We need a small pneumatic slide table with 40 mm of stroke. Our customers are machine builders who fit it into pick-and-place and test stations, about 1,500 a year in this size and hand. It carries up to 6 kg. With a 0.6 kg gripper it must run at 500 mm/s; at 6 kg, 220 mm/s is enough. Their calculations assume 314 N out and 236 N back at 0.5 MPa, before friction, so we have to match that. They can't have play at the tool, and they want to set the extended position by hand over at least the last 5 mm. Supply is filtered air, 0.15 to 0.7 MPa, indoors.

Retracted it must fit in 120 x 110 x 55 mm high, air fittings not counted, and weigh under 1.4 kg with everything on. The mounting face needs two M6 threads 55 apart on the centre line, and it must also take M5 bolts from the table side. The work face has four M5 threads at 60 x 32. Both faces get a 5 mm dowel hole and a 5 x 6 slot, 35 apart and 30 off centre. The front end has two M6 threads 42 apart. Air comes by R 1/8 fittings for 6 mm tube, all on one long side; the other side takes 4 mm round position switches. A customer's fitter must be able to change the seals without disturbing the guide.

Aim for a works cost of about €170. We have mills, lathes, grinders, presses, sheet metal and welding here, and regular suppliers for castings, forgings, extrusions, sintered parts, plastics, rubber, heat treatment and plating.

The designer's answer:

I start with energy, because it limits the speed. If the moving part weighs about 0.6 kg, the light case is ½ × 1.2 × 0.5² = 0.15 J and the heavy one ½ × 6.6 × 0.22² = 0.16 J. So the stops are designed for 0.16 J, with the full air thrust still pushing. I draw everything base up: x runs forward from the body's rear, and z rises from the work face to the mounting face.

**Two small bores under a 55 mm ceiling**

314 N at 0.5 MPa needs 628 mm² of piston. One bore would be 28.3 mm across. Two 20 mm bores side by side give the same area. With 3 mm of wall and a 2 mm valley over the bore, and the guide below it, the twin layout is 50 mm high; one large bore adds 8.3 mm and breaks the 55 mm limit. It would also lie where the mounting and guide screws want to go. A cylinder in line behind the guide fails on length: an 80 mm guide and a 91.5 mm body already make 171.5 mm against 120.

The rods are ground to 9.94 mm. The return area is then 2 × π/4 × (20² − 9.94²) = 473 mm², or just over 236 N at 0.5 MPa. At 0.7 MPa the figures are 440 N out and 331 N back.

The bores sit 32 mm apart in one 6063-T6 body. Milling it from solid means cutting away two bores and the valleys between the base ribs on every piece. At 1,500 a year and €170, an extrusion with those shapes already in it is the better choice, and the mill only finishes faces, bores and holes. Between the base ribs, the wall under pressure round the bores is thinnest at the O-ring seats, 2.5 mm: 0.7 × 10.5 / 2.5 = 2.9 MPa. The bores are hard anodised for the seals. Each port continues as a 3.5 mm drilling through the near bore and the middle wall into the far bore, so both pistons are fed without cross-drillings that need plugs.

**A slide without play**

The rods could guide the table, but they need clearance to run, and side load would go into their seals. Recirculating carriages would work, yet 40 mm of stroke doesn't need a return path. I choose crossed rollers: ten 4 mm rollers a side, in a moulded acetal cage, between a centre guide on the body and two rails in the table. The cage travels half the stroke. At full stroke the 80 mm bars still overlap by 58.5 mm, and the cage is 55 mm long, so 3.5 mm is spare. Small plates on the bar ends keep it in.

Guide and rails are O1 tool steel from bright flat bar, drilled and grooved soft, hardened along the raceways and ground. The near rail lies against a shoulder in the table. Four M4 set screws push the far rail across before its own screws are tightened, for an estimated 50 N on each roller.

The table is a 6063-T6 extrusion too. It holds about 80 cm³ of metal, so steel would add 0.4 kg and put the slide over 1.4 kg.

**Thrust without side force**

The guide is stiff, so rods fixed rigidly to the table would fight it over any error in parallelism. Each rod therefore ends in a flanged bushing that sits in an open notch of the end plate, with 1 mm of radial room and 0.2 mm of axial float. It passes thrust only. The rods push at z = 35 and the plate's two M5 screws are at z = 6.5, so the plate pries about its lower edge: 440 × 34.5 / 6 / 2 = 1.3 kN a screw. The return stop, worked out below, pries harder, with 1,030 N at z = 31.5 against the rods' 331 N: (1,030 × 31 − 331 × 34.5) / 6 / 2 = 1.7 kN. At 5 N m the preload is about 5 kN. Two 4 mm pins locate the plate.

The guide's front end stands 10.5 mm beyond the body. A blind bay in the 13 mm 6061 end plate swallows it when retracted. That leaves a floor of only 1.2 mm, which closes the front but carries nothing.

**Stopping 0.16 J**

Both ends stop on the same moulded urethane button, 10 mm across and 4 mm high. With E taken as 60 MPa, its stiffness is 60 × 78.5 / 4 = 1,180 N/mm. Balancing 0.16 J plus thrust against the spring gives 1.0 mm and 1,200 N going out, and 0.9 mm and 1,030 N coming back. On the return, metal meets at 1.8 mm. Going out, it meets at 2.0 mm with the bolt fully backed off.

The return button sits in the end plate and strikes the body between the bores. The outward stop has to be reached with a key, and the middle is full, so it goes outboard: a lug on the table meets an M12 x 1.25 bolt in a block on the body's side. The price is yaw, 1,200 N × 48.5 mm = 58 N m. The guide bar's seat in the body takes it on shoulders 0.9 mm high: with pressure rising in a straight line to the ends, 58,000 × 6 / (0.9 × 69.5²) = 80 MPa. I estimate 840 N on the end rollers at that moment, still to be tested.

The lug holds by friction. Two M6 screws at 9 N m give 7.5 kN each, and at a coefficient of 0.15 that is 2,250 N against 1,200 N. The block sees 28 N m as well, so its seat in the body has walls. If the adjuster is removed, or its bolt fully backed off and struck at the full 0.16 J, urethane rings on the rods meet the rod covers 0.5 mm beyond full stroke.

**Closing the bores and getting the seals out**

Covers, pistons, rods and bushings are round and are turned from bar. The rear caps are moulded acetal. Covers and caps are held by 22 mm retaining rings, and 20° cones lead the O-rings past each step. Seals, rollers, rings, screws, air fittings and the one magnet are bought. The fittings are straight: elbows turned up would stand almost 6 mm past the mounting plane and foul a wide plate, and the front one, laid flat, would point at the adjuster block or the rear elbow. The magnet rides on the far piston, beside two switch grooves. No cables are on board.

The guide is built and preloaded on the bench, where its screws can be reached. The end plate goes on next. Pistons, covers and caps go into the body, and the bushings into the rods. The guided table is then brought up from below, with its notches over the bushings, and the centre guide is screwed on from the base. Lug, air fittings and adjuster follow. The adjuster block is tightened with its free end pushed forward, so that it already bears on its seat's walls.

To change seals, the fitter removes the end plate's two screws, slides the table back until its pins clear the plate and lifts the plate off the bushings. These are bonded in, so a key and a spanner must break them loose before the rod seals come off. The rail screws are never touched.

**Against the brief**

- Stroke: met, 40 mm with the bolt backed off. Adjustment: met, 8 mm against 5.
- Thrust: met, 314 N and 236 N before friction. Running at 0.15 MPa: to be tested.
- Payload and speed: to be tested, the urethane above all. The sums close at 0.16 J with nothing to spare at 6 kg. Loads hung far off the table need their own rating.
- No play: sideways, to be tested on preloaded slides. Along the stroke the bushings leave 0.2 mm of float, which the thrust takes up at the stops.
- Size: met, 107.5 x 95.5 x 50 mm against 120 x 110 x 55. Mass: met, 1.23 kg with fittings against 1.4.
- Mounting, tooling, air and switch interfaces: met. The base has two M6 55 apart on the centre line, with 5.1 mm ways for M5 bolts from the table side; the work face has four M5 at 60 x 32, and the front two M6 42 apart. Both faces have the 5 mm hole and 5 x 6 slot, 35 apart and 30 off centre. Both R 1/8 fittings are on one long side, and the 4.3 mm switch grooves on the other.
- Seal change with the guide undisturbed: met.
- Cost: not costed; suppliers' prices and our own machining times have to be added up against €170 before release. The two extrusions, bright-bar rails, unplugged air drillings and shared button serve it.

Some weak spots stay open. The outboard stop loads the guide in yaw. The adjuster block has 0.2 mm of play in its seat, which assembly has to take up. Nothing keeps the stop bolt from being screwed right out, so it must get a catch at its bumper end before release. The gaps at the end plate and lug close with full thrust, so the machine must guard them. There is no end lock, so a vertical load drops when the air is dumped. Slides for vertical use therefore come with a pilot-operated check valve with a hand bleed, loose in the box, and the instructions must forbid vertical use without it. It goes into the 6 mm tube close to the port whose air carries the load, the front one if the table extends downward and the rear one if it extends upward, and takes its pilot from the other tube. Trapped air leaks, and a tube pulled off between valve and slide still drops the load, so the load must be propped before anyone reaches under it or opens the bleed. Until it is bled, the trapped air also keeps pushing the table upward, so dumping the air neither surely stops that move nor frees a hand caught in the gap it closes. That hazard is unsolved: the brief doesn't say whether vertical use is wanted, and if it is, that gap needs a fixed guard. The air tubes leave sideways and need room for their bend beside the slide.

design.py (build123d, millimetres) builds the pieces and their assembly, and ends with product, the parts list, where each made piece names the folder of its shop programs. Its other words: bodies: what moves as one, the first standing still; joins: how the copies of a body hold; joints: a tree, each at 0 in the pose drawn; after: joints that move first; holds_by: the pair that keeps a setting, or hand, or load; flexible: thin and springy; stops: copies that meet at the end of a range; couples: gears, screws, belts and cables; order: each copy with the way it comes from, and how far; show: about six seconds of the product at work; stands: false if it is held, hung or bolted down; mounted: what a wall, door or bench holds; planet: wheels on a carrier; carries: the load of its use; yearly: how many are made in a year; spec: the ratings, loads, sizes and flows of such a product; drives: what moves each axis; tools: tool points with their payload. Part 1 of 2:

FILE: design.py
"""Twin-bore air slide table, 20 mm bores, 40 mm stroke, with an extension-end stroke adjuster. It lies base up."""

import math

from build123d import *


# Axis. x runs from the body's rear face; places on the moving link are given for the retracted table.
STROKE = 40
EXTENDED = 32  # on the stop bolt as it is set; backed off, the bolt allows the whole stroke
OVERTRAVEL = 0.5  # to the rod bumpers
BORE_D = 20
BORE_Y = 16
BORE_Z = 35
HEIGHT = 50

# Ratings. Payload and speed are separate ceilings: the urethane stops take 0.16 J,
# so the 0.6 kg table carries 0.6 kg at 500 mm/s, 3 kg at 290 mm/s or 6 kg at 220 mm/s.
PAYLOAD_KG, TOP_SPEED, IMPACT_J = 6, 500, 0.16
STOP_FORCE = 1200  # N on the stop bolt, at that energy with the thrust of 0.7 MPa behind it

# Threads: pitch, tap drill, clearance hole and counterbore by major diameter
PORT_D = 9.728
STOP_D = 12
PITCH = {2.5: 0.45, 4: 0.7, 5: 0.8, 6: 1, PORT_D: 0.907, STOP_D: 1.25}
TAP_DRILL = {2.5: 2.05, 4: 3.3, 5: 4.2, 6: 5, PORT_D: 8.6, STOP_D: 10.8}
CLEAR = {2.5: 2.9, 5: 5.5, 6: 6.6}
CBORE = {5: 9.5, 6: 11}
CAP_HEAD = {5: (8.5, 4), 6: (10, 5)}  # ISO 4762 head and key
CSK_D = 5.6  # ISO 10642 M2.5 head
DRILL_POINT = 140
LEAD = 0.3  # lead-in chamfer
DRAFT = math.tan(math.radians(1))
RAMP_ANGLE = 20  # ISO 3601-2 lead-in, wherever a seal is pushed over a step
RAMP = math.tan(math.radians(RAMP_ANGLE))

# Body
BODY_L = 91.5
PORT_FACE = -38
FAR_FACE = 35
BELLY_Z = 20.2
SHOULDER_Z = 21
WALL_R = 13
MID_RIB_Y = 7
SIDE_RIB_Y = 26
VALLEY_R = 1.5
DIE_R = 0.4
RUN_GAP = 0.5
REBATE_GAP = 0.8  # round the table's lip, between faces left as extruded
SWITCH_D, SWITCH_MOUTH, SWITCH_Y = 4.3, 3, 32.3  # for 4 mm round auto switches
SWITCH_Z = (31, 37.5)
MOUNT_X = (15, 70)
MOUNT_THREAD = 12
MOUNT_THROUGH = 5.1  # passes an M5 bolt from the table's side
MOUNT_CBORE = 5.5
GUIDE_SCREW_X = (44.5, 84.5)
GUIDE_SCREW_SINK = 7
DOWEL_D, DOWEL_DEPTH, DOWEL_SLOT_L = 5, 5, 6
DOWEL_X, DOWEL_SLOT_X, DOWEL_Y = 70, 35, -30
PORT_X = (9.5, 64)
PORT_THREAD, PORT_DRILL = 9.2, 10.6  # 7.4 of full thread and the tap's lead, over a flat floor
PASSAGE_D = 3.5  # through both bores
SEAT_DEPTH = 1.5
SEAT_PLAY = 0.04  # the seat's walls key the ground centre guide against the stop's blow
BLOCK_PLAY = 0.2  # the adjuster block's seat keys it likewise; 0.05 is left with both milled widths at their worst

# Bore ends, as depths from the end face
MOUTH_D, MOUTH_LEAD = 22, 0.5
GLAND_D = 21  # O-ring seat
GLAND_RAMP = (MOUTH_D - GLAND_D) / 2 / RAMP  # a cone from the mouth takes the 21.6 O-ring in, and seats cover and cap
RING_D, RING_GROOVE, RING_T = 23, 1.1, 1  # DIN 472 22 x 1
REAR_RING, REAR_MOUTH, REAR_GLAND = 1.5, 3.7, 7  # the mouth leaves the cap end play, so that its ring goes in; air holds it against the ring
FRONT_RING, FRONT_MOUTH, FRONT_GLAND = 5, 14.7, 29.5  # likewise for the rod cover and its seal support

# Table
TABLE_X, TABLE_L = 1.5, 93
TABLE_END = TABLE_X + TABLE_L
TABLE_NEAR = -37.5
TABLE_WALL_Z = SHOULDER_Z - RUN_GAP
FLOOR_Z, FLOOR_Y = 9, 11
LIP_Y, LIP_Z = 31, 24
GUTTER_Y, GUTTER_W, GUTTER_Z = -31, 3, 18.5
PRELOAD_GAP, PRELOAD_L, PRELOAD_X = 0.3, 8, (12, 33, 56, 77)  # set screws behind the far rail
TOOLING_X, TOOLING_Y = (14, 74), 16  # four M5, for screws that go 8 deep at most

# Crossed roller guide
BAR_L = 80
GUIDE_X = 22
GUIDE_W, GUIDE_Z0, GUIDE_Z1 = 24, 10, 21.5
RAIL_X = 3.5
RAIL_IN, RAIL_OUT, RAIL_Z0, RAIL_Z1 = 13.5, 26.5, 9.5, 19.5
RAIL_SCREW_Y, RAIL_SCREW_PITCH = 21, 24
RAIL_HEAD, RAIL_SINK, RAIL_SINK_R = 3.5, 3.8, 0.5  # DIN 6912 low heads leave 1.5 of steel behind the raceway
BAR_EDGE = 0.4  # clears the corners of the seats
RAIL_SCREW_X = tuple(RAIL_X + BAR_L / 2 + k * RAIL_SCREW_PITCH for k in (-1, 0, 1))
ROW_Y, ROW_Z = (GUIDE_W / 2 + RAIL_IN) / 2, 14
ROLLER_D, ROLLER_L, ROLLERS, ROLLER_PITCH = 4, 3.8, 10, 5.2
ROW = [((k - (ROLLERS - 1) / 2) * ROLLER_PITCH, 45 * (-1) ** k) for k in range(ROLLERS)]  # each roller's place and lean
PRELOAD = 0.001  # the set screws close the raceways by this much: 50 N on each roller
RACE = ROLLER_D - PRELOAD
VEE = RACE / math.sqrt(2)  # from the row's middle to each groove's apex
RELIEF_W, RELIEF_DEPTH = 1, 2.9  # wheel run-out at the apex
RACE_LEAD_L = 2  # the raceways flare at both ends to take the rows in
CAGE_L, CAGE_H, CAGE_T = 55, 8.2, 1.2  # 3.5 to spare between the stoppers at full stroke
CORE, CORE_R = 3.7, 0.6  # a diamond that fills both grooves: skidding a crept row back, 100 N, puts 22 MPa on its end
POCKET_L, POCKET_H, POCKET_R = 3.8, 5.6, 0.6  # narrower than the roller, which snaps through
CRADLE_D = 4.1  # hollows in the webs keep each roller captive at its lean
STOPPER_T, STOPPER_H, STOPPER_R, STOPPER_RISE = 2, 8.5, 1.5, 0.3
STOPPER_GAP = 1  # where the rails' stoppers pass the guide's
RAIL_STOPPER_W, GUIDE_STOPPER_W = 12, 2 * ROW_Y - STOPPER_GAP
RAIL_STOPPER_Y = ROW_Y + (STOPPER_GAP + RAIL_STOPPER_W) / 2
GUIDE_STOPPER_PITCH = 10
STOPPER_SCREW, STOPPER_THREAD, STOPPER_DRILL = 2.5, 5, 6.5

# End plate
PLATE_T, PLATE_Z0, PLATE_Z1 = 13, 0.5, 45.5
STRIP_Z, STRIP_R = 48, 1
NOTCH_W, RECESS_W, WEB_T = 12, 19, 6.5
BAY_W, BAY_H, BAY_R, BAY_DEPTH = 28, 14, 3.5, 11.8  # blind; retracted, its floor is 2.3 off the guide's stopper
BAY_Z = (GUIDE_Z0 + GUIDE_Z1) / 2
LEDGE_W, LEDGE_H, LEDGE_T = 20, 2.5, 1.2  # meets the body if the bumper gives 1.8, before guide, cages or pistons touch
LEDGE_Z = BAY_Z + (BAY_H + LEDGE_H) / 2
PLATE_SCREW_Y, PLATE_SCREW_Z, PLATE_SINK = 29, 6.5, 6
PLATE_THREAD, PLATE_DRILL = 11, 13.5
PIN_D, PIN_L, PIN_OUT, PIN_Y, PIN_Z = 4, 10, 4, 20, 5  # two ISO 2338 pins locate the plate on the table
PIN_TIGHT, PIN_FREE, PIN_DEPTH = 3.98, 4.05, PIN_L - PIN_OUT  # reamed in the table and in the plate
PIN_DRILL_D, PIN_DRILL = 3.8, 7
FRONT_TOOLING_Y, FRONT_TOOLING_Z = 21, 17  # two M6

# Bumpers: urethane of 98 Shore A, E = 60 MPa, 1180 N/mm. The rated impact at 0.7 MPa squeezes
# the end plate's by 0.9 (22 %, 1030 N) and the stop bolt's by 1.0 (25 %, 1200 N).
BUMPER_D, BUMPER_H, BUMPER_Z = 10, 4, 31.5
BUMPER_ROOM, BUMPER_SINK = 12, BUMPER_H - (TABLE_END - BODY_L)  # its seat in the end plate, with room to bulge
STEM_HOLE, STEM_D, STEM_L, STEM_TIP_D = 5, 5.2, 4.5, 4.4
STEM_BARB_D, STEM_BARB_AT, BARB_ROOM = 5.8, 2.5, 6  # the barb opens behind a shoulder

# Rods, bushings and pistons
ROD_D, ROD_PLAY, ROD_L = 10, 0.06, 65.5
FLATS, FLATS_L = 8, 6
FLATS_TURN = (-15, -25)
TIP_D, TIP_L = 9.2, 6.3  # the flats' edges pass inside the rod seal's 9.5 lip, and a cone opens it
ROD_THREAD, ROD_DRILL = 12, 15
SPIGOT_D, SPIGOT_PLAY, SPIGOT_L, PILOT_DEPTH = 7, 0.02, 4.2, 2.5  # passes the washer and centres the piston
UNDERCUT_D, UNDERCUT_L = 4.6, 2
THREAD_LEAD = 0.7
ROD_STUD, BUSH_STUD = 13, 10
FLANGE_D, HEAD_D, FLANGE_T, NECK_D, FLOAT = 16, 15, 3, 10, 0.2
BUSH_L = 2 * FLANGE_T + WEB_T + FLOAT
BUSH_KEY, BUSH_KEY_DEPTH = 5, 4
CHIP_ROOM, KEY_PLAY = 1.5, 0.05  # under and across a broached socket
ROD_END = TABLE_END - FLANGE_T
ROD_X = ROD_END - ROD_L
PISTON_D, PISTON_L = 19.9, 16
PISTON_THREAD, PISTON_DRILL = 12.5, 14  # blind, so that no air passes along the thread
BOSS_D, BOSS_L, BOSS_FLATS, BOSS_FLATS_L = 12, 3.5, 10, 3  # takes a spanner, leaves the rear passage open and stays 3 off the head cap
HUB_D, HUB_L = 12.8, 3.2
SEAL_ROOT, SEAL_GROOVE, SEAL_AT = 14, 2.5, 5.7
WASHER_D, WASHER_BORE, WASHER_T = 19, 7.1, 2
MAGNET_D, MAGNET_BORE, MAGNET_T = 19, 13, 3
CUSHION_D, CUSHION_BORE, CUSHION_T = 15, 9.7, 2
PISTON_X = ROD_X - WASHER_T - PISTON_L
SLIP = 0.1  # off the diameter of what slides into a seat

# Bore closures
COVER_X = ROD_X + CUSHION_T + STROKE + OVERTRAVEL
SUPPORT_T, SUPPORT_BORE = 2.3, 10.2
SUPPORT_X = BODY_L - FRONT_RING - RING_T - SUPPORT_T
COVER_L = SUPPORT_X - COVER_X
COVER_FLANGE = 6.2
ORING_BORE, ORING_CORD = 18.5, 1.5
ORING_ROOT, ORING_GROOVE, ORING_AT = 18.6, 2, 3.5
ROD_SEAL_D, ROD_SEAL_H, ROD_SEAL_ROOM = 14, 2.8, 3.1
CAP_D, CAP_PILOT_D, CAP_T, CAP_L, CAP_WALL = 21.8, 20.8, 2.5, 5, 1.6
CAP_FLANGE = CAP_T - GLAND_RAMP
SKIRT_ROOT_R = 0.6
GATE_FLAT = 0.6  # on the cap's rim, under the retaining ring: a gate vestige of 0.5 stays clear of the bore's mouth

# Stroke adjuster
BLOCK_X, BLOCK_T, BLOCK_W, BLOCK_Z0, BLOCK_Z1 = 82, 13, 24, 1, 49
SEAT_Y = PORT_FACE + SEAT_DEPTH
BLOCK_SCREW_Z, BLOCK_SINK = (28, 42), 11
BLOCK_THREAD, BLOCK_DRILL = 8.5, 10
STOP_Y, STOP_Z, STOP_L = -48.5, 11.5, 26
STOP_KEY, STOP_KEY_DEPTH, STOP_LEAD = 6, 5, 0.9
STOP_ROOM, STOP_ROOM_DEPTH = 13, 2.5  # the backed-off bumper bulges clear of the block's thread
NUT_AF, NUT_T, NUT_TURN = 17, 4, 32
LUG_X, LUG_L, LUG_W, LUG_H, LUG_Z = 21, 25, 20, 13, 13.5
LUG_PITCH = 12  # two M6 hold 2250 N by friction
LUG_SINK = 6.5
STOP_X = LUG_X + LUG_L / 2 + EXTENDED + BUMPER_H

# Straight push-in fittings for 6 mm tube, from the port face outward; elbows would stand past the mounting plane
TUBE_D, FITTING_BORE = 6, 4.5
FITTING_IN, HEX_AT, HEX_T, HEX_AF = 6, 3, 4.5, 12
BARREL_D, BARREL_END, TUBE_STOP = 11.5, 17.8, 10
COLLAR_D, COLLAR_AT, COLLAR_T, COLLAR_L, COLLAR_W = 8, 18.8, 1.7, 14.5, 12
HEX_TURN = 5


def drilled(d, depth, point=True):
    """A drilled hole at each current location, going down its z axis."""
    Cylinder(d / 2, depth, align=(Align.CENTER, Align.CENTER, Align.MAX), mode=Mode.SUBTRACT)
    if point:
        with Locations((0, 0, -depth)):
            Cone(0, d / 2, d / 2 / math.tan(math.radians(DRILL_POINT / 2)), align=(Align.CENTER, Align.CENTER, Align.MAX), mode=Mode.SUBTRACT)


def lead_in(d, size=LEAD, depth=0, angle=45):
    """The chamfer at the mouth of a hole of diameter d."""
    with Locations((0, 0, -depth)):
        Cone(d / 2, d / 2 + size, size / math.tan(math.radians(angle)), align=(Align.CENTER, Align.CENTER, Align.MAX), mode=Mode.SUBTRACT)


def tapped(d, thread, drill=0):
    """A tapped hole; blind, if the tap drill's depth is given."""
    drilled(d, thread, point=False)
    lead_in(d)
    if drill:
        drilled(TAP_DRILL[d], drill)


def counterbored(d, sink, depth):
    """The seat of a socket cap screw."""
    drilled(CLEAR[d], depth, point=False)
    drilled(CBORE[d], sink, point=False)


def pin_hole(d):
    """A blind hole, reamed for a locating pin."""
    drilled(PIN_DRILL_D, PIN_DRILL)
    drilled(d, PIN_DEPTH, point=False)
    lead_in(d)


def hex_socket(key, depth, z):
    """A key socket, sunk from the face at height z."""
    extrude(Plane.XY.offset(z) * Face(Wire.make_polygon([Vector(key / math.sqrt(3), 0).rotate(Axis.Z, 60 * k) for k in range(6)])), -depth, mode=Mode.SUBTRACT)


def facing(normal, *points):
    """Locations on a face with that outward normal."""
    return Locations(*[Plane(origin=p, z_dir=normal).location for p in points])


def corners(sketch, *points):
    """The sketch's vertices nearest to the points."""
    return [sketch.vertices().sort_by_distance((*p, 0))[0] for p in points]


def body_section(stock=0):
    """The body's extrusion, in y and z, with stock on the base, the guide seat and the bores."""
    rebate_y, rebate_z, seat_y = LIP_Y - REBATE_GAP, LIP_Z + REBATE_GAP, (GUIDE_W + SEAT_PLAY) / 2 - stock
    top, valley_w = HEIGHT + stock, SIDE_RIB_Y - MID_RIB_Y
    with BuildSketch() as section:
        Polygon((PORT_FACE, top), (PORT_FACE, SHOULDER_Z), (-RAIL_OUT, SHOULDER_Z), (-RAIL_OUT + 1, BELLY_Z),
                (-seat_y, BELLY_Z), (-seat_y, GUIDE_Z1 - stock), (seat_y, GUIDE_Z1 - stock), (seat_y, BELLY_Z),
                (rebate_y, BELLY_Z), (rebate_y, rebate_z), (FAR_FACE, rebate_z), (FAR_FACE, top), align=None)
        with Locations((-SIDE_RIB_Y, BORE_Z), (MID_RIB_Y, BORE_Z)):
            Rectangle(valley_w, top - BORE_Z, align=Align.MIN, mode=Mode.SUBTRACT)
        with Locations((-BORE_Y, BORE_Z), (BORE_Y, BORE_Z)):
            Circle(WALL_R)
        valleys = [(s * y, BORE_Z + math.sqrt(WALL_R**2 - (y - BORE_Y) ** 2)) for s in (-1, 1) for y in (MID_RIB_Y, SIDE_RIB_Y)]
        fillet(corners(section, *valleys), VALLEY_R)
        with Locations((-BORE_Y, BORE_Z), (BORE_Y, BORE_Z)):
            Circle(BORE_D / 2 - stock, mode=Mode.SUBTRACT)
        with Locations(*[(SWITCH_Y, z) for z in SWITCH_Z]):
            Circle(SWITCH_D / 2, mode=Mode.SUBTRACT)
            Rectangle(FAR_FACE - SWITCH_Y, SWITCH_MOUTH, align=(Align.MIN, Align.CENTER), mode=Mode.SUBTRACT)
        lips = [(FAR_FACE, z + s * SWITCH_MOUTH / 2) for z in SWITCH_Z for s in (-1, 1)]
        fillet(corners(section, (PORT_FACE, SHOULDER_Z), (rebate_y, BELLY_Z), (rebate_y, rebate_z), (FAR_FACE, rebate_z), *lips), DIE_R)
    return section.sketch


def make_body():
    section = body_section()
    with BuildPart() as part:
        extrude(Plane.YZ * section, BODY_L, dir=(1, 0, 0))
        # Bore ends: mouth, O-ring seat and retaining ring groove
        for x, way, ring, mouth, gland in ((0, -1, REAR_RING, REAR_MOUTH, REAR_GLAND), (BODY_L, 1, FRONT_RING, FRONT_MOUTH, FRONT_GLAND)):
            with facing((way, 0, 0), (x, -BORE_Y, BORE_Z), (x, BORE_Y, BORE_Z)):
                drilled(MOUTH_D, mouth, point=False)
                drilled(GLAND_D, gland, point=False)
                lead_in(MOUTH_D, MOUTH_LEAD)
                lead_in(GLAND_D, (MOUTH_D - GLAND_D) / 2, mouth, RAMP_ANGLE)
                if way > 0:
                    lead_in(BORE_D, (GLAND_D - BORE_D) / 2, gland, RAMP_ANGLE)
                with Locations((0, 0, -ring)):
                    drilled(RING_D, RING_GROOVE, point=False)
        # Base: mounting threads, guide screws, dowel hole and slot
        with Locations(*[(x, 0, HEIGHT) for x in MOUNT_X]):
            tapped(6, MOUNT_THREAD)
            drilled(MOUNT_THROUGH, HEIGHT - GUIDE_Z1, point=False)
        with facing((0, 0, -1), *[(x, 0, GUIDE_Z1) for x in MOUNT_X]):
            drilled(CBORE[5], MOUNT_CBORE, point=False)
        with Locations(*[(x, 0, HEIGHT) for x in GUIDE_SCREW_X]):
            counterbored(6, GUIDE_SCREW_SINK, HEIGHT - GUIDE_Z1)
        with BuildSketch(Plane.XY.offset(HEIGHT)):
            with Locations((DOWEL_X, DOWEL_Y)):
                Circle(DOWEL_D / 2)
            with Locations((DOWEL_SLOT_X, DOWEL_Y)):
                SlotOverall(DOWEL_SLOT_L, DOWEL_D)
        extrude(amount=-DOWEL_DEPTH, mode=Mode.SUBTRACT)
        # Port face: ports, air passages and the adjuster's seat
        with facing((0, -1, 0), *[(x, PORT_FACE, BORE_Z) for x in PORT_X]):
            tapped(PORT_D, PORT_THREAD)
            drilled(TAP_DRILL[PORT_D], PORT_DRILL, point=False)
            drilled(PASSAGE_D, BORE_Y - PORT_FACE, point=False)
        with Locations((BLOCK_X, PORT_FACE, BORE_Z)):
            Box(BLOCK_T + BLOCK_PLAY, 2 * SEAT_DEPTH, HEIGHT, mode=Mode.SUBTRACT)
        with facing((0, -1, 0), *[(BLOCK_X, SEAT_Y, z) for z in BLOCK_SCREW_Z]):
            tapped(6, BLOCK_THREAD, BLOCK_DRILL)
    return part.part


def table_section(stock=0):
    """The table's extrusion, in y and z, with stock on the work face and the rail seats."""
    far_wall, near_wall, seat_z = RAIL_OUT + PRELOAD_GAP - stock, stock - RAIL_OUT, RAIL_Z0 + stock
    gutter_in, gutter_out = GUTTER_Y + GUTTER_W / 2, GUTTER_Y - GUTTER_W / 2
    with BuildSketch() as section:
        Polygon((TABLE_NEAR, -stock), (FAR_FACE, -stock), (FAR_FACE, LIP_Z), (LIP_Y, LIP_Z), (LIP_Y, RAIL_Z1),
                (far_wall, RAIL_Z1), (far_wall, seat_z), (FLOOR_Y, seat_z), (FLOOR_Y, FLOOR_Z), (-FLOOR_Y, FLOOR_Z),
                (-FLOOR_Y, seat_z), (near_wall, seat_z), (near_wall, RAIL_Z1), (gutter_in, RAIL_Z1), (gutter_in, GUTTER_Z),
                (gutter_out, GUTTER_Z), (gutter_out, TABLE_WALL_Z), (TABLE_NEAR, TABLE_WALL_Z), align=None)
        fillet(corners(section, (FAR_FACE, LIP_Z), (LIP_Y, LIP_Z), (LIP_Y, RAIL_Z1), (gutter_in, RAIL_Z1), (gutter_in, GUTTER_Z),
                       (gutter_out, GUTTER_Z), (gutter_out, TABLE_WALL_Z), (TABLE_NEAR, TABLE_WALL_Z)), DIE_R)
    return section.sketch


def make_table():
    section = table_section()
    with BuildPart() as part:
        extrude(Plane.YZ.offset(TABLE_X) * section, TABLE_L, dir=(1, 0, 0))
        with Locations(*[(x, s * RAIL_SCREW_Y, RAIL_Z0) for x in RAIL_SCREW_X for s in (-1, 1)]):
            tapped(5, RAIL_Z0)
        # Work face: tooling threads, ways for the body's through bolts, dowel hole and slot
        with facing((0, 0, -1), *[(x, s * TOOLING_Y, 0) for x in TOOLING_X for s in (-1, 1)]):
            tapped(5, RAIL_Z0)
        with facing((0, 0, -1), *[(x, 0, 0) for x in MOUNT_X]):
            drilled(CBORE[5], FLOOR_Z, point=False)
            lead_in(CBORE[5])
        with BuildSketch():
            with Locations((DOWEL_X, DOWEL_Y)):
                Circle(DOWEL_D / 2)
            with Locations((DOWEL_SLOT_X, DOWEL_Y)):
                SlotOverall(DOWEL_SLOT_L, DOWEL_D)
        extrude(amount=DOWEL_DEPTH, mode=Mode.SUBTRACT)
        # Pins and threads for the end plate, threads for the stop lug and the preload screws
        with facing((1, 0, 0), *[(TABLE_END, s * PIN_Y, PIN_Z) for s in (-1, 1)]):
            pin_hole(PIN_TIGHT)
        with facing((1, 0, 0), *[(TABLE_END, s * PLATE_SCREW_Y, PLATE_SCREW_Z) for s in (-1, 1)]):
            tapped(5, PLATE_THREAD, PLATE_DRILL)
        with facing((0, -1, 0), *[(LUG_X + s * LUG_PITCH / 2, TABLE_NEAR, LUG_Z) for s in (-1, 1)]):
            tapped(6, -RAIL_OUT - TABLE_NEAR)
        with facing((0, 1, 0), *[(x, FAR_FACE, ROW_Z) for x in PRELOAD_X]):
            tapped(4, FAR_FACE - RAIL_OUT)
    return part.part


def make_end_plate():
    with BuildPart() as part:
        with BuildSketch(Plane.YZ) as outline:
            Polygon((TABLE_NEAR, PLATE_Z0), (FAR_FACE, PLATE_Z0), (FAR_FACE, STRIP_Z), (LIP_Y, STRIP_Z), (LIP_Y, PLATE_Z1), (TABLE_NEAR, PLATE_Z1), align=None)
            fillet(corners(outline, (LIP_Y, PLATE_Z1)), STRIP_R)
        extrude(amount=PLATE_T)
        # Inner face: the bay for the centre guide's end, and the ledge that backs up the bumper
        with BuildSketch(Plane.YZ):
            with Locations((0, BAY_Z)):
                RectangleRounded(BAY_W, BAY_H, BAY_R)
        extrude(amount=BAY_DEPTH, mode=Mode.SUBTRACT)
        with BuildSketch(Plane.YZ):
            with Locations((0, LEDGE_Z)):
                Rectangle(LEDGE_W, LEDGE_H)
        extrude(amount=-LEDGE_T)
        # Notches for the bushings' necks, and recesses for their outer flanges
        for width, x in ((NOTCH_W, 0), (RECESS_W, WEB_T)):
            with BuildSketch(Plane.YZ.offset(x)):
                with Locations((-BORE_Y, BORE_Z), (BORE_Y, BORE_Z)):
                    Circle(width / 2)
                    Rectangle(width, PLATE_Z1 - BORE_Z, align=(Align.CENTER, Align.MIN))
            extrude(amount=PLATE_T - x, mode=Mode.SUBTRACT)
        with facing((1, 0, 0), *[(PLATE_T, s * PLATE_SCREW_Y, PLATE_SCREW_Z) for s in (-1, 1)]):
            counterbored(5, PLATE_SINK, PLATE_T)
        with facing((1, 0, 0), *[(PLATE_T, s * FRONT_TOOLING_Y, FRONT_TOOLING_Z) for s in (-1, 1)]):
            tapped(6, PLATE_T)
        with facing((-1, 0, 0), *[(0, s * PIN_Y, PIN_Z) for s in (-1, 1)]):
            pin_hole(PIN_FREE)
        with facing((-1, 0, 0), (0, 0, BUMPER_Z)):
            drilled(BUMPER_ROOM, BUMPER_SINK, point=False)
            drilled(STEM_HOLE, PLATE_T, point=False)
            lead_in(STEM_HOLE, depth=BUMPER_SINK)
        with facing((1, 0, 0), (PLATE_T, 0, BUMPER_Z)):
            drilled(BARB_ROOM, PLATE_T - BUMPER_SINK - STEM_BARB_AT)
    return part.part


def raceway(y, way):
    """Cuts from the current sketch the 90 degree groove of the row at y; its apex points along way."""
    with Locations((y, 0)):
        Rectangle(RACE, RACE, rotation=45, mode=Mode.SUBTRACT)
    with Locations((y + way * RELIEF_DEPTH / 2, 0)):
        Rectangle(RELIEF_DEPTH, RELIEF_W, mode=Mode.SUBTRACT)


def raceway_lead_ins(*rows):
    """Flares the grooves of the rows at these y, at both ends of the current bar."""
    for way in (-1, 1):
        for y in rows:
            mouth = Plane((way * BAR_L / 2, y, 0), x_dir=(0, 1, 1), z_dir=(-way, 0, 0))
            loft([Face.make_rect(RACE + 2 * LEAD, RACE + 2 * LEAD, mouth), Face.make_rect(RACE, RACE, mouth.offset(RACE_LEAD_L))], ruled=True, mode=Mode.SUBTRACT)


def make_centre_guide():
    """Origin: in the middle of its length, between the two rows."""
    middle, top, height = GUIDE_X + BAR_L / 2, GUIDE_Z1 - ROW_Z, GUIDE_Z1 - GUIDE_Z0
    with BuildPart() as part:
        with BuildSketch(Plane.YZ):
            with Locations((0, top)):
                Rectangle(GUIDE_W, height, align=(Align.CENTER, Align.MAX))
            chamfer(vertices(), BAR_EDGE)
            raceway(ROW_Y, -1)
            raceway(-ROW_Y, 1)
        extrude(amount=BAR_L / 2, both=True)
        raceway_lead_ins(-ROW_Y, ROW_Y)
        with Locations(*[(x - middle, 0, top) for x in GUIDE_SCREW_X]):
            tapped(6, height)
        with Locations((MOUNT_X[1] - middle, 0, top)):  # way for the front through bolt
            drilled(CBORE[5], height, point=False)
            lead_in(CBORE[5])
        for way in (-1, 1):
            with facing((way, 0, 0), *[(way * BAR_L / 2, s * GUIDE_STOPPER_PITCH / 2, STOPPER_RISE) for s in (-1, 1)]):
                tapped(STOPPER_SCREW, STOPPER_THREAD, STOPPER_DRILL)
    return part.part


def make_rail():
    """Origin: in the middle of its length, on its row; the groove opens toward -y."""
    top, height = RAIL_Z1 - ROW_Z, RAIL_Z1 - RAIL_Z0
    with BuildPart() as part:
        with BuildSketch(Plane.YZ):
            with Locations((RAIL_IN - ROW_Y, top)):
                Rectangle(RAIL_OUT - RAIL_IN, height, align=(Align.MIN, Align.MAX))
            chamfer(vertices(), BAR_EDGE)
            raceway(0, 1)
        extrude(amount=BAR_L / 2, both=True)
        raceway_lead_ins(0)
        with Locations((0, RAIL_SCREW_Y - ROW_Y, top)), GridLocations(RAIL_SCREW_PITCH, 0, len(RAIL_SCREW_X), 1):
            counterbored(5, RAIL_SINK, height)
        floors = part.edges().filter_by(GeomType.CIRCLE).group_by(SortBy.RADIUS)[-1].group_by(Axis.Z)[0]
        fillet(floors, RAIL_SINK_R)
        for way in (-1, 1):
            with facing((way, 0, 0), (way * BAR_L / 2, RAIL_STOPPER_Y - ROW_Y, STOPPER_RISE)):
                tapped(STOPPER_SCREW, STOPPER_THREAD, STOPPER_DRILL)
    return part.part


def stopper(width, screws):
    with BuildPart() as part:
        with BuildSketch():
            RectangleRounded(width, STOPPER_H, STOPPER_R)
        extrude(amount=STOPPER_T)
        with Locations((0, 0, STOPPER_T)), GridLocations(GUIDE_STOPPER_PITCH, 0, screws, 1):
            CounterSinkHole(CLEAR[STOPPER_SCREW] / 2, CSK_D / 2, counter_sink_angle=90)
    return part.part


def make_guide_stopper():
    return stopper(GUIDE_STOPPER_W, 2)


def make_rail_stopper():
    return stopper(RAIL_STOPPER_W, 1)


def make_roller_cage():
    """A strip with a diamond core. The webs between its pockets spring aside as each roller is pressed into its cradle."""
    with BuildPart() as part:
        with BuildSketch(Plane.YZ):
            RectangleRounded(CORE, CORE, CORE_R, rotation=45)
            Rectangle(CAGE_H, CAGE_T)
        extrude(amount=CAGE_L / 2, both=True)
        with BuildSketch():
            with GridLocations(ROLLER_PITCH, 0, ROLLERS, 1):
                RectangleRounded(POCKET_L, POCKET_H, POCKET_R)
        extrude(amount=CORE, both=True, mode=Mode.SUBTRACT)
        with Locations(*[Location((x, 0, 0), (-lean, 0, 0)) for x, lean in ROW]):
            Cylinder(CRADLE_D / 2, ROLLER_L, mode=Mode.SUBTRACT)
    return part.part


def make_roller():
    with BuildPart() as part:
        Cylinder(ROLLER_D / 2, ROLLER_L)
        chamfer(part.edges().filter_by(GeomType.CIRCLE), 0.2)
    return part.part


def stud(length, shoulder=0):
    """Half outline of an M6 stud below z = -shoulder, from its tip to its undercut."""
    return [(0, -length), (3 - THREAD_LEAD, -length), (3, THREAD_LEAD - length), (3, -shoulder - UNDERCUT_L),
            (UNDERCUT_D / 2, -shoulder - UNDERCUT_L), (UNDERCUT_D / 2, -shoulder)]


def make_rod():
    """Origin: on the shoulder that the piston is drawn against."""
    r, spigot = (ROD_D - ROD_PLAY) / 2, (SPIGOT_D - SPIGOT_PLAY) / 2
    tip, tip_at = TIP_D / 2, ROD_L - TIP_L
    with BuildPart() as part:
        with BuildSketch(Plane.XZ) as half:
            Polygon(*stud(ROD_STUD, SPIGOT_L), (spigot, -SPIGOT_L), (spigot, 0), (r, 0),
                    (r, tip_at - (r - tip) / RAMP), (tip, tip_at), (tip, ROD_L), (0, ROD_L), align=None)
            chamfer(corners(half, (spigot, -SPIGOT_L), (r, 0), (tip, ROD_L)), LEAD)
        revolve(axis=Axis.Z)
        with Locations((0, 0, ROD_L)):
            tapped(6, ROD_THREAD, ROD_DRILL)
            with GridLocations(FLATS + ROD_D, 0, 2, 1):
                Box(ROD_D, ROD_D, 2 * FLATS_L, mode=Mode.SUBTRACT)
    return part.part


def make_floating_bushing():
    """Origin: on the face that meets the rod's tip."""
    r, head, outer = FLANGE_D / 2, HEAD_D / 2, BUSH_L - FLANGE_T
    with BuildPart() as part:
        with BuildSketch(Plane.XZ) as half:
            Polygon(*stud(BUSH_STUD), (r, 0), (r, FLANGE_T), (NECK_D / 2, FLANGE_T), (NECK_D / 2, outer), (head, outer), (head, BUSH_L), (0, BUSH_L), align=None)
            chamfer(corners(half, (r, 0), (r, FLANGE_T), (head, outer), (head, BUSH_L)), LEAD)
        revolve(axis=Axis.Z)
        with Locations((0, 0, BUSH_L)):
            drilled(BUSH_KEY, BUSH_KEY_DEPTH + CHIP_ROOM)
        hex_socket(BUSH_KEY + KEY_PLAY, BUSH_KEY_DEPTH, BUSH_L)
    return part.part


def make_piston():
    """Origin: on its rear face."""
    r, hub_at = PISTON_D / 2, PISTON_L - HUB_L
    with BuildPart() as part:
        with BuildSketch(Plane.XZ) as half:
            Polygon((0, 0), (BOSS_D / 2, 0), (BOSS_D / 2, BOSS_L), (r, BOSS_L), (r, hub_at), (HUB_D / 2, hub_at), (HUB_D / 2, PISTON_L), (0, PISTON_L), align=None)
            chamfer(corners(half, (BOSS_D / 2, 0), (r, BOSS_L), (r, hub_at), (HUB_D / 2, PISTON_L)), LEAD)
            with Locations((SEAL_ROOT / 2, SEAL_AT)):
                Rectangle(r, SEAL_GROOVE, align=Align.MIN, mode=Mode.SUBTRACT)
        revolve(axis=Axis.Z)
        with Locations((0, 0, PISTON_L)):
            drilled(SPIGOT_D, PILOT_DEPTH, point=False)
            lead_in(SPIGOT_D)
        with Locations((0, 0, PISTON_L - PILOT_DEPTH)):
            tapped(6, PISTON_THREAD - PILOT_DEPTH, PISTON_DRILL - PILOT_DEPTH)
        with GridLocations(BOSS_FLATS + BOSS_D, 0, 2, 1):
            Box(BOSS_D, BOSS_D, 2 * BOSS_FLATS_L, mode=Mode.SUBTRACT)
    return part.part


def ring(outer, bore, height, lead=0):
    """A plain ring on z = 0, with its edges broken by lead."""
    with BuildPart() as part:
        with BuildSketch():
            Circle(outer / 2)
            Circle(bore / 2, mode=Mode.SUBTRACT)
        extrude(amount=height)
        if lead:
            chamfer(part.edges().filter_by(GeomType.CIRCLE), lead)
    return part.part


def make_piston_washer():
    return ring(WASHER_D, WASHER_BORE, WASHER_T, LEAD)


def make_seal_support():
    return ring(MOUTH_D - SLIP, SUPPORT_BORE, SUPPORT_T, LEAD)


def make_magnet():
    return ring(MAGNET_D, MAGNET_BORE, MAGNET_T)


def make_rod_bumper():
    return ring(CUSHION_D, CUSHION_BORE, CUSHION_T)


def make_rod_cover():
    """Origin: on the face toward the piston."""
    spigot, flange, step = (GLAND_D - SLIP) / 2, (MOUTH_D - SLIP) / 2, COVER_L - COVER_FLANGE
    pocket = COVER_L - ROD_SEAL_ROOM
    with BuildPart() as part:
        with BuildSketch(Plane.XZ) as half:
            Polygon((ROD_D / 2, 0), (spigot, 0), (spigot, step - GLAND_RAMP), (flange, step), (flange, COVER_L), (ROD_SEAL_D / 2, COVER_L),
                    (ROD_SEAL_D / 2, pocket), (ROD_D / 2, pocket), align=None)
            chamfer(corners(half, (ROD_D / 2, 0), (spigot, 0), (flange, COVER_L), (ROD_SEAL_D / 2, COVER_L)), LEAD)
            with Locations((ORING_ROOT / 2, ORING_AT)):
                Rectangle(spigot, ORING_GROOVE, align=Align.MIN, mode=Mode.SUBTRACT)
        revolve(axis=Axis.Z)
    return part.part


def make_head_cap():
    """Origin: on its outer face. The O-ring lies round the skirt, against the pilot."""
    skirt, hollow = ORING_ROOT / 2, ORING_ROOT / 2 - CAP_WALL
    with BuildPart() as part:
        with BuildSketch(Plane.XZ) as half:
            Polygon((0, 0), (CAP_D / 2, 0), (CAP_D / 2, CAP_FLANGE), (CAP_PILOT_D / 2, CAP_T),
                    (skirt, CAP_T), (skirt, CAP_L), (hollow + DRAFT * (CAP_L - CAP_T), CAP_L), (hollow, CAP_T), (0, CAP_T), align=None)
            chamfer(corners(half, (skirt, CAP_L)), LEAD)
            fillet(corners(half, (hollow, CAP_T)), CAP_WALL / 2)
            fillet(corners(half, (skirt, CAP_T)), SKIRT_ROOT_R)
        revolve(axis=Axis.Z)
        with Locations((CAP_D / 2, 0, 0)):
            Box(2 * GATE_FLAT, CAP_D, 2 * CAP_L, mode=Mode.SUBTRACT)
    return part.part


def make_bumper():
    """Urethane button. Origin: under its head."""
    with BuildPart() as part:
        with BuildSketch(Plane.XZ) as half:
            Polygon((0, -STEM_L), (STEM_TIP_D / 2, -STEM_L), (STEM_BARB_D / 2, -STEM_BARB_AT - LEAD), (STEM_BARB_D / 2, -STEM_BARB_AT),
                    (STEM_D / 2, -STEM_BARB_AT), (STEM_D / 2, 0), (BUMPER_D / 2, 0), (BUMPER_D / 2 - DRAFT * BUMPER_H, BUMPER_H), (0, BUMPER_H), align=None)
            fillet(corners(half, (BUMPER_D / 2, BUMPER_H)), MOUTH_LEAD)
        revolve(axis=Axis.Z)
    return part.part


def make_adjuster_block():
    """Origin: on the face in the body's seat, in the middle of its thickness."""
    with BuildPart() as part:
        with BuildSketch(Plane.YZ):
            with Locations((0, BLOCK_Z1)):
                Rectangle(BLOCK_W, BLOCK_Z1 - BLOCK_Z0, align=Align.MAX)
            with Locations((0, SHOULDER_Z)):  # it fills the seat to its lower end, and stands back from the table below it
                Rectangle(SEAT_DEPTH, SHOULDER_Z, align=Align.MAX, mode=Mode.SUBTRACT)
        extrude(amount=BLOCK_T / 2, both=True)
        with facing((0, -1, 0), *[(0, -BLOCK_W, z) for z in BLOCK_SCREW_Z]):
            counterbored(6, BLOCK_SINK, BLOCK_W)
        with facing((1, 0, 0), (BLOCK_T / 2, STOP_Y - SEAT_Y, STOP_Z)):
            tapped(STOP_D, BLOCK_T)
        with facing((-1, 0, 0), (-BLOCK_T / 2, STOP_Y - SEAT_Y, STOP_Z)):
            drilled(STOP_ROOM, STOP_ROOM_DEPTH, point=False)
    return part.part


def make_stop_lug():
    """Origin: in the middle of the face on the table."""
    with BuildPart() as part:
        with BuildSketch(Plane.XZ):
            Rectangle(LUG_L, LUG_H)
        extrude(amount=LUG_W)
        with facing((0, -1, 0), *[(s * LUG_PITCH / 2, -LUG_W, 0) for s in (-1, 1)]):
            counterbored(6, LUG_SINK, LUG_W)
    return part.part


def make_stop_bolt():
    """Origin: on the end that holds the bumper."""
    with BuildPart() as part:
        with BuildSketch():
            Circle(STOP_D / 2)
        extrude(amount=STOP_L)
        chamfer(part.edges().filter_by(GeomType.CIRCLE), STOP_LEAD)
        with facing((0, 0, -1), (0, 0, 0)):
            drilled(STEM_HOLE, STEM_L)
            lead_in(STEM_HOLE)
        with Locations((0, 0, STOP_L)):
            drilled(BARB_ROOM, STOP_L - STEM_BARB_AT)
        hex_socket(STOP_KEY + KEY_PLAY, STOP_KEY_DEPTH, STOP_L)
    return part.part


def hexagon(across, height):
    """A hexagon on z = 0 with its corners turned off."""
    corner = across / math.sqrt(3)
    drop = (corner - across / 2) * math.tan(math.radians(30))
    with BuildPart() as part:
        with BuildSketch(Plane.XZ):
            Polygon((0, 0), (across / 2 - 0.1, 0), (corner + 0.1, drop), (corner + 0.1, height - drop), (across / 2 - 0.1, height), (0, height), align=None)
        revolve(axis=Axis.Z)
        with BuildSketch():
            RegularPolygon(corner, 6)
        extrude(amount=height, mode=Mode.INTERSECT)
    return part.part


def make_lock_nut():
    blank = hexagon(NUT_AF, NUT_T)
    with BuildPart() as part:
        add(blank)
        Hole(STOP_D / 2)
    return part.part


def make_piston_seal():
    """Double-acting seal 20 x 14 x 2.2, with its crown as moulded."""
    root, crown, foot, waist = SEAL_ROOT / 2, BORE_D / 2 + 0.4, 1.1, 0.85
    with BuildPart() as part:
        with BuildSketch(Plane.XZ):
            with Locations((root, 0)):
                Rectangle(1, 2 * foot, align=(Align.MIN, Align.CENTER))
                Rectangle(crown - waist - root, 2 * waist, align=(Align.MIN, Align.CENTER))
            with Locations((crown - waist, 0)):
                Circle(waist)
        revolve(axis=Axis.Z)
    return part.part


def make_rod_seal():
    """U-ring with its heel on z = 0 and its lips, as moulded, toward -z."""
    inner, outer, flare, lip = ROD_D / 2, ROD_SEAL_D / 2, 0.25, 0.6
    with BuildPart() as part:
        with BuildSketch(Plane.XZ):
            Polygon((outer, 0), (inner, 0), (inner, -ROD_SEAL_H / 2), (inner - flare, -ROD_SEAL_H), (inner - flare + lip, -ROD_SEAL_H),
                    ((inner + outer) / 2, -ROD_SEAL_H / 2), (outer + flare - lip, -ROD_SEAL_H), (outer + flare, -ROD_SEAL_H), (outer, -ROD_SEAL_H / 2), align=None)
        revolve(axis=Axis.Z)
    return part.part


def make_o_ring():
    with BuildPart() as part:
        Torus((ORING_BORE + ORING_CORD) / 2, ORING_CORD / 2)
    return part.part


def make_retaining_ring():
    """DIN 472 22 x 1, as it sits in its groove."""
    back, tips, lug_d, eye_d, gap = 2.5, 1.5, 4, 2, 4
    with BuildPart() as part:
        with BuildSketch():
            Circle(RING_D / 2)
            with Locations(((back - tips) / 2, 0)):
                Circle((RING_D - back - tips) / 2, mode=Mode.SUBTRACT)
            Rectangle(RING_D, gap + lug_d, align=(Align.MIN, Align.CENTER), mode=Mode.SUBTRACT)
            with PolarLocations((MOUTH_D - lug_d) / 2, 2, -26, 104):
                Circle(lug_d / 2)
                Circle(eye_d / 2, mode=Mode.SUBTRACT)
        extrude(amount=RING_T)
    return part.part


def make_cap_screw(d, length, low_head=0):
    """ISO 4762, or DIN 6912 with its low head."""
    (head, key), top = CAP_HEAD[d], low_head or d
    with BuildPart() as part:
        with BuildSketch(Plane.XZ) as half:
            Polygon((0, -length), (d / 2, -length), (d / 2, 0), (head / 2, 0), (head / 2, top), (0, top), align=None)
            chamfer(corners(half, (d / 2, -length), (head / 2, top)), d / 10)
        revolve(axis=Axis.Z)
        hex_socket(key, 0.55 * top, top)
    return part.part


def make_stopper_screw(d=STOPPER_SCREW, length=6):
    """ISO 10642."""
    with BuildPart() as part:
        with BuildSketch(Plane.XZ) as half:
            Polygon((0, -length), (d / 2, -length), (d / 2, (d - CSK_D) / 2), (CSK_D / 2, 0), (0, 0), align=None)
            chamfer(corners(half, (d / 2, -length)), d / 10)
        revolve(axis=Axis.Z)
        hex_socket(1.5, 1.1, 0)
    return part.part


def make_preload_screw(d=4):
    """ISO 4026."""
    with BuildPart() as part:
        Cylinder(d / 2, PRELOAD_L, align=(Align.CENTER, Align.CENTER, Align.MAX))
        chamfer(part.edges().sort_by(Axis.Z)[0], 0.5)
        hex_socket(2, 3, 0)
    return part.part


def make_locating_pin():
    """ISO 2338."""
    with BuildPart() as part:
        Cylinder(PIN_D / 2, PIN_L, align=(Align.CENTER, Align.CENTER, Align.MIN))
        chamfer(part.edges().filter_by(GeomType.CIRCLE), PIN_D / 10)
    return part.part


def make_air_fitting():
    """Bought ready assembled, with its release collar. Origin: on the port face, with z outward."""
    nut = hexagon(HEX_AF, HEX_T)
    with BuildPart() as part:
        with BuildSketch(Plane.XY.offset(COLLAR_AT)):
            Ellipse(COLLAR_L / 2, COLLAR_W / 2, rotation=90)
        extrude(amount=COLLAR_T)
        fillet(part.edges().filter_by(GeomType.ELLIPSE), 0.5)
        with BuildSketch(Plane.XZ) as half:
            Polygon((0, -FITTING_IN), (PORT_D / 2, -FITTING_IN), (PORT_D / 2, HEX_AT + HEX_T), (BARREL_D / 2, HEX_AT + HEX_T),
                    (BARREL_D / 2, BARREL_END), (COLLAR_D / 2, BARREL_END), (COLLAR_D / 2, COLLAR_AT), (0, COLLAR_AT), align=None)
            chamfer(corners(half, (PORT_D / 2, -FITTING_IN)), THREAD_LEAD)
        revolve(axis=Axis.Z)
        with Locations((0, 0, HEX_AT)):
            add(nut)
        Hole(FITTING_BORE / 2)
        with Locations((0, 0, COLLAR_AT + COLLAR_T)):
            drilled(TUBE_D, COLLAR_AT + COLLAR_T - TUBE_STOP, point=False)
            lead_in(TUBE_D)
    return part.part


def along_x(x, y, z=BORE_Z, way=1, turn=0):
    """A piece's z axis along +x (or -x), with its x axis level."""
    return Plane((x, y, z), x_dir=(0, 1, 0), z_dir=(way, 0, 0)).location * Rot(0, 0, turn)


def along_y(x, y, z, way=-1, turn=0):
    """A piece's z axis along -y (or +y)."""
    return Plane((x, y, z), x_dir=(1, 0, 0), z_dir=(0, way, 0)).location * Rot(0, 0, turn)

SIDES = (-1, 1)
BORES = (-BORE_Y, BORE_Y)
RAIL_MID = RAIL_X + BAR_L / 2 + EXTENDED
GUIDE_MID = GUIDE_X + BAR_L / 2
CAGE_MID = (RAIL_MID + GUIDE_MID) / 2
ROLLER_PLACES = [(CAGE_MID + x, s, lean) for s in SIDES for x, lean in ROW]
PLATE_X = TABLE_END + EXTENDED
CAP_X = REAR_RING + RING_T

if __name__ == "__main__":
    rail, cage, roller = make_rail(), make_roller_cage(), make_roller()
    guide_stopper, rail_stopper, stopper_screw = make_guide_stopper(), make_rail_stopper(), make_stopper_screw()
    rod, bushing, piston, washer = make_rod(), make_floating_bushing(), make_piston(), make_piston_washer()
    cover, support, cap, circlip = make_rod_cover(), make_seal_support(), make_head_cap(), make_retaining_ring()
    piston_seal, rod_seal, o_ring = make_piston_seal(), make_rod_seal(), make_o_ring()
    bumper, rod_bumper, preload_screw, pin = make_bumper(), make_rod_bumper(), make_preload_screw(), make_locating_pin()
    guide_screw, rail_screw = make_cap_screw(6, 30), make_cap_screw(5, 14, RAIL_HEAD)
    plate_screw, adjuster_screw, lug_screw = make_cap_screw(5, 16), make_cap_screw(6, 20), make_cap_screw(6, 22)
    fitting = make_air_fitting()
    assembly = Compound(children=[
        Location() * make_body(),  # Body-1
        Location((GUIDE_MID, 0, ROW_Z)) * make_centre_guide(),  # Centre guide-1
        *[Location((x, 0, HEIGHT - GUIDE_SCREW_SINK)) * guide_screw for x in GUIDE_SCREW_X],  # Guide screw
        *[along_x(GUIDE_MID + w * BAR_L / 2, 0, ROW_Z + STOPPER_RISE, w) * guide_stopper for w in SIDES],  # Guide stopper
        *[along_x(GUIDE_MID + w * (BAR_L / 2 + STOPPER_T), s * GUIDE_STOPPER_PITCH / 2, ROW_Z + STOPPER_RISE, w) * stopper_screw for w in SIDES for s in SIDES],  # Stopper screw
        Location((EXTENDED, 0, 0)) * make_table(),  # Table-1
        *[Location((RAIL_MID, s * ROW_Y, ROW_Z), (0, 0, 90 - 90 * s)) * rail for s in SIDES],  # Rail
        *[Location((x + EXTENDED, s * RAIL_SCREW_Y, RAIL_Z1 - RAIL_SINK)) * rail_screw for s in SIDES for x in RAIL_SCREW_X],  # Rail screw
        *[along_y(x + EXTENDED, RAIL_OUT + PRELOAD_L, ROW_Z, 1) * preload_screw for x in PRELOAD_X],  # Preload screw
        *[along_x(RAIL_MID + w * BAR_L / 2, s * RAIL_STOPPER_Y, ROW_Z + STOPPER_RISE, w) * rail_stopper for w in SIDES for s in SIDES],  # Rail stopper
        *[along_x(RAIL_MID + w * (BAR_L / 2 + STOPPER_T), s * RAIL_STOPPER_Y, ROW_Z + STOPPER_RISE, w) * stopper_screw for w in SIDES for s in SIDES],  # Stopper screw
        *[along_y(CAGE_MID, s * ROW_Y, ROW_Z) * cage for s in SIDES],  # Roller cage
        *[Location((x, s * ROW_Y, ROW_Z), (lean, 0, 0)) * roller for x, s, lean in ROLLER_PLACES],  # Roller
        Location((PLATE_X, 0, 0)) * make_end_plate(),  # End plate-1
        *[along_x(PLATE_X + PLATE_T - PLATE_SINK, s * PLATE_SCREW_Y, PLATE_SCREW_Z) * plate_screw for s in SIDES],  # End plate screw
        *[along_x(PLATE_X - PIN_DEPTH, s * PIN_Y, PIN_Z) * pin for s in SIDES],  # Locating pin
        along_x(PLATE_X + BUMPER_SINK, 0, BUMPER_Z, -1) * bumper,  # Bumper-1
        *[along_x(ROD_X + EXTENDED, y, turn=turn) * rod for y, turn in zip(BORES, FLATS_TURN)],  # Rod
        *[along_x(ROD_END + EXTENDED, y) * bushing for y in BORES],  # Floating bushing
        *[along_x(PISTON_X + EXTENDED, y) * piston for y in BORES],  # Piston
        *[along_x(PISTON_X + SEAL_AT + SEAL_GROOVE / 2 + EXTENDED, y) * piston_seal for y in BORES],  # Piston seal
        *[along_x(ROD_X - WASHER_T + EXTENDED, y) * washer for y in BORES],  # Piston washer
        along_x(ROD_X - WASHER_T - HUB_L + EXTENDED, BORE_Y) * make_magnet(),  # Magnet-1
        *[along_x(ROD_X + EXTENDED, y) * rod_bumper for y in BORES],  # Rod bumper
        *[along_x(COVER_X, y) * cover for y in BORES],  # Rod cover
        *[along_x(COVER_X + ORING_AT + ORING_GROOVE / 2, y) * o_ring for y in BORES],  # O-ring
        *[along_x(SUPPORT_X, y) * rod_seal for y in BORES],  # Rod seal
        *[along_x(SUPPORT_X, y) * support for y in BORES],  # Seal support
        *[along_x(SUPPORT_X + SUPPORT_T, y, turn=90) * circlip for y in BORES],  # Retaining ring
        *[along_x(CAP_X, y) * cap for y in BORES],  # Head cap
        *[along_x(CAP_X + CAP_T + ORING_CORD / 2, y) * o_ring for y in BORES],  # O-ring
        *[along_x(REAR_RING, y, turn=-90) * circlip for y in BORES],  # Retaining ring
        Location((BLOCK_X, SEAT_Y, 0)) * make_adjuster_block(),  # Adjuster block-1
        *[along_y(BLOCK_X, SEAT_Y - BLOCK_W + BLOCK_SINK, z) * adjuster_screw for z in BLOCK_SCREW_Z],  # Adjuster screw
        Location((LUG_X + EXTENDED, TABLE_NEAR, LUG_Z)) * make_stop_lug(),  # Stop lug-1
        *[along_y(LUG_X + s * LUG_PITCH / 2 + EXTENDED, TABLE_NEAR - LUG_W + LUG_SINK, LUG_Z) * lug_screw for s in SIDES],  # Lug screw
        along_x(STOP_X, STOP_Y, STOP_Z) * make_stop_bolt(),  # Stop bolt-1
        along_x(STOP_X, STOP_Y, STOP_Z, -1) * bumper,  # Bumper-2
        along_x(BLOCK_X + BLOCK_T / 2, STOP_Y, STOP_Z, turn=NUT_TURN) * make_lock_nut(),  # Lock nut-1
        *[along_y(x, PORT_FACE, BORE_Z, turn=HEX_TURN) * fitting for x in PORT_X],  # Air fitting
    ])


def copies(name, first, last):
    return [f"{name}-{k}" for k in range(first, last + 1)]


def put(names, way, travel):
    return {"put": [names] if isinstance(names, str) else names, "from": way, "travel": travel}


def made(folder, material, finish, *threads):
    return {"folder": folder, "material": material, "finish": finish, **({"threads": list(threads)} if threads else {})}


def thread(male, d, start, end):
    """A thread between two points, or between two heights on the piece's z axis."""
    start, end = ([0, 0, p] if not isinstance(p, list) else p for p in (start, end))
    return {"male": male, "d": d, "pitch": PITCH[d], "from": start, "to": end}


FRONT, REAR, NEAR, FAR, ABOVE, BELOW = [1, 0, 0], [-1, 0, 0], [0, -1, 0], [0, 1, 0], [0, 0, 1], [0, 0, -1]
SPARE = STROKE - EXTENDED  # what the adjuster takes off the stroke as it is set
BACK_OFF = 360 * SPARE / PITCH[STOP_D]
ANODISED = "anodised aluminium"


product = {
    "name": "Pneumatic slide table, twin 20 mm bores, 40 mm stroke",
    "yearly": 1500,  # of this size, stroke and hand
    "pieces": {
        "Body": made("body", "aluminium 6063-T6", ANODISED),
        "Table": made("table", "aluminium 6063-T6", ANODISED),
        "End plate": made("end_plate", "aluminium 6061-T6", ANODISED),
        "Centre guide": made("centre_guide", "tool steel O1", "steel"),
        "Rail": made("rail", "tool steel O1", "steel"),
        "Guide stopper": made("guide_stopper", "stainless steel 304", "stainless steel"),
        "Rail stopper": made("rail_stopper", "stainless steel 304", "stainless steel"),
        "Roller cage": made("roller_cage", "acetal (POM)", "white plastic"),
        "Rod": made("rod", "stainless steel 303", "stainless steel",
                    thread(True, 6, -SPIGOT_L - UNDERCUT_L, -ROD_STUD), thread(False, 6, ROD_L, ROD_L - ROD_THREAD)),
        "Floating bushing": made("floating_bushing", "stainless steel 303", "stainless steel", thread(True, 6, -UNDERCUT_L, -BUSH_STUD)),
        "Piston": made("piston", "aluminium 6061-T6", "aluminium", thread(False, 6, PISTON_L, PISTON_L - PISTON_THREAD)),
        "Piston washer": made("piston_washer", "aluminium 6061-T6", "aluminium"),
        "Rod cover": made("rod_cover", "aluminium 6061-T6", ANODISED),
        "Seal support": made("seal_support", "brass C360", "nickel"),
        "Head cap": made("head_cap", "acetal (POM)", "black plastic"),
        "Rod bumper": made("rod_bumper", "TPU", "#c8902e plastic"),
        "Bumper": made("bumper", "TPU", "#c8902e plastic"),
        "Adjuster block": made("adjuster_block", "aluminium 6061-T6", ANODISED,
                               thread(False, STOP_D, [BLOCK_T / 2, STOP_Y - SEAT_Y, STOP_Z], [STOP_ROOM_DEPTH - BLOCK_T / 2, STOP_Y - SEAT_Y, STOP_Z])),
        "Stop lug": made("stop_lug", "aluminium 6061-T6", ANODISED),
        "Stop bolt": made("stop_bolt", "free-cutting steel 11SMnPb30", "nickel", thread(True, STOP_D, 0, STOP_L)),
        "Lock nut": {"bought": "thin hexagon lock nut M12x1.25, 17 across flats x 4", "material": "steel", "finish": "nickel", "grams": 4,
                     "threads": [thread(False, STOP_D, 0, NUT_T)]},
        "Roller": {"bought": "cylindrical bearing roller 4 x 3.8, grade G2, 62 HRC", "material": "bearing steel 100Cr6", "finish": "steel", "grams": 0.37},
        "Magnet": {"bought": "bonded NdFeB ring magnet 19 x 13 x 3", "material": "bonded NdFeB", "finish": "dark grey plastic", "grams": 2.7},
        "Piston seal": {"bought": "pneumatic piston seal 20 x 14 x 2.2, NBR", "material": "rubber NBR", "finish": "black rubber", "grams": 0.4},
        "Rod seal": {"bought": "pneumatic U-ring rod seal 10 x 14 x 2.8, NBR", "material": "rubber NBR", "finish": "black rubber", "grams": 0.25},
        "O-ring": {"bought": "ORING 18.5x1.5", "material": "rubber NBR"},
        "Retaining ring": {"bought": "internal retaining ring (circlip) DIN 472 22 x 1", "material": "spring steel", "finish": "blackened steel",
                           "grams": 1.1, "flexible": True},
        "Guide screw": {"bought": "ISO4762 M6x30", "finish": "nickel"},
        "Rail screw": {"bought": "low head socket cap screw DIN 6912 M5x14, class 8.8", "material": "steel", "finish": "nickel", "grams": 3.1,
                       "threads": [thread(True, 5, 0, -14)]},
        "End plate screw": {"bought": "ISO4762 M5x16", "finish": "nickel"},
        "Adjuster screw": {"bought": "ISO4762 M6x20", "finish": "nickel"},
        "Lug screw": {"bought": "ISO4762 M6x22", "finish": "nickel"},
        "Stopper screw": {"bought": "ISO10642 M2.5x6"},
        "Locating pin": {"bought": "ISO2338 4x10"},
        "Preload screw": {"bought": "ISO4026 M4x8"},
        "Air fitting": {"bought": "straight push-in fitting PC6-01, R 1/8 with thread sealant, for 6 mm tube, 10 bar", "material": "brass", "finish": "nickel",
                        "grams": 12.5, "threads": [thread(True, PORT_D, HEX_AT, -FITTING_IN)]},
    },
    "bodies": {
        "body": ["Body-1"],
        "table": ["Table-1", "End plate-1", "Bumper-1", "Stop lug-1", *copies("Rail", 1, 2), *copies("Rail screw", 1, 6),
                  *copies("Preload screw", 1, len(PRELOAD_X)), *copies("Rail stopper", 1, 4), *copies("Stopper screw", 5, 8),
                  *copies("End plate screw", 1, 2), *copies("Locating pin", 1, 2), *copies("Lug screw", 1, 2), "Magnet-1",
                  *[f"{name}-{k}" for name in ("Rod", "Floating bushing", "Piston", "Piston seal", "Piston washer", "Rod bumper") for k in (1, 2)]],
        "near row": ["Roller cage-1"],
        "far row": ["Roller cage-2"],
        **{name.lower(): [name] for name in copies("Roller", 1, 2 * ROLLERS)},
        "stop bolt": ["Stop bolt-1", "Bumper-2"],
        "lock nut": ["Lock nut-1"],
    },
    "joins": [
        ["Bumper-1", "End plate-1", "snap"],
        ["Bumper-2", "Stop bolt-1", "snap"],
        *[[name, "Table-1", "press"] for name in copies("Locating pin", 1, 2)],
        *[[f"Rod bumper-{k}", f"Rod-{k}", "press"] for k in (1, 2)],
        *[[f"{name}-{k}", f"Rod-{k}", "glue"] for name in ("Piston", "Floating bushing") for k in (1, 2)],  # screwed, with thread adhesive
        *[[name, "Table-1", "glue"] for name in copies("Preload screw", 1, len(PRELOAD_X))],  # thread adhesive keeps the preload
        *[[name, bar, "glue"] for name, bar in zip(copies("Stopper screw", 1, 8), 4 * ["Centre guide-1"] + 2 * copies("Rail", 1, 2))],  # thread adhesive
    ],
    "joints": [
        {"name": "slide", "type": "slide", "on": "body", "moves": "table", "at": [CAGE_MID, 0, ROW_Z], "axis": FRONT,
         "range": [-EXTENDED, SPARE], "after": {"adjuster": BACK_OFF}},
        *[{"name": f"{side} row", "type": "slide", "on": "body", "moves": f"{side} row", "at": [CAGE_MID, s * ROW_Y, ROW_Z], "axis": FRONT,
           "range": [-EXTENDED / 2, SPARE / 2]} for side, s in zip(("near", "far"), SIDES)],
        *[{"name": f"roller-{k}", "type": "hinge", "on": "near row" if s < 0 else "far row", "moves": f"roller-{k}", "at": [x, s * ROW_Y, ROW_Z],
           "axis": list(Vector(0, 0, 1).rotate(Axis.X, lean))} for k, (x, s, lean) in enumerate(ROLLER_PLACES, 1)],
        # The adjuster is rated for 5 mm and reaches 8; nothing stops the bolt or its nut from being screwed right out
        {"name": "adjuster", "type": "screw", "on": "body", "moves": "stop bolt", "at": [BLOCK_X, STOP_Y, STOP_Z], "axis": FRONT,
         "pitch": PITCH[STOP_D], "range": [0, BACK_OFF], "after": {"lock": 90}, "holds_by": ["Lock nut-1", "Adjuster block-1"]},
        {"name": "lock", "type": "screw", "on": "stop bolt", "moves": "lock nut", "at": [BLOCK_X + (BLOCK_T + NUT_T) / 2, STOP_Y, STOP_Z], "axis": FRONT,
         "pitch": PITCH[STOP_D], "range": [-BACK_OFF, 360], "after": {"adjuster": BACK_OFF}},
    ],
    "stops": [
        {"joint": "slide", "at": -EXTENDED, "between": ["Bumper-1", "Body-1"]},
        {"joint": "slide", "at": SPARE, "between": ["Stop lug-1", "Bumper-2"]},
        {"joint": "lock", "at": -BACK_OFF, "between": ["Lock nut-1", "Adjuster block-1"]},
    ],
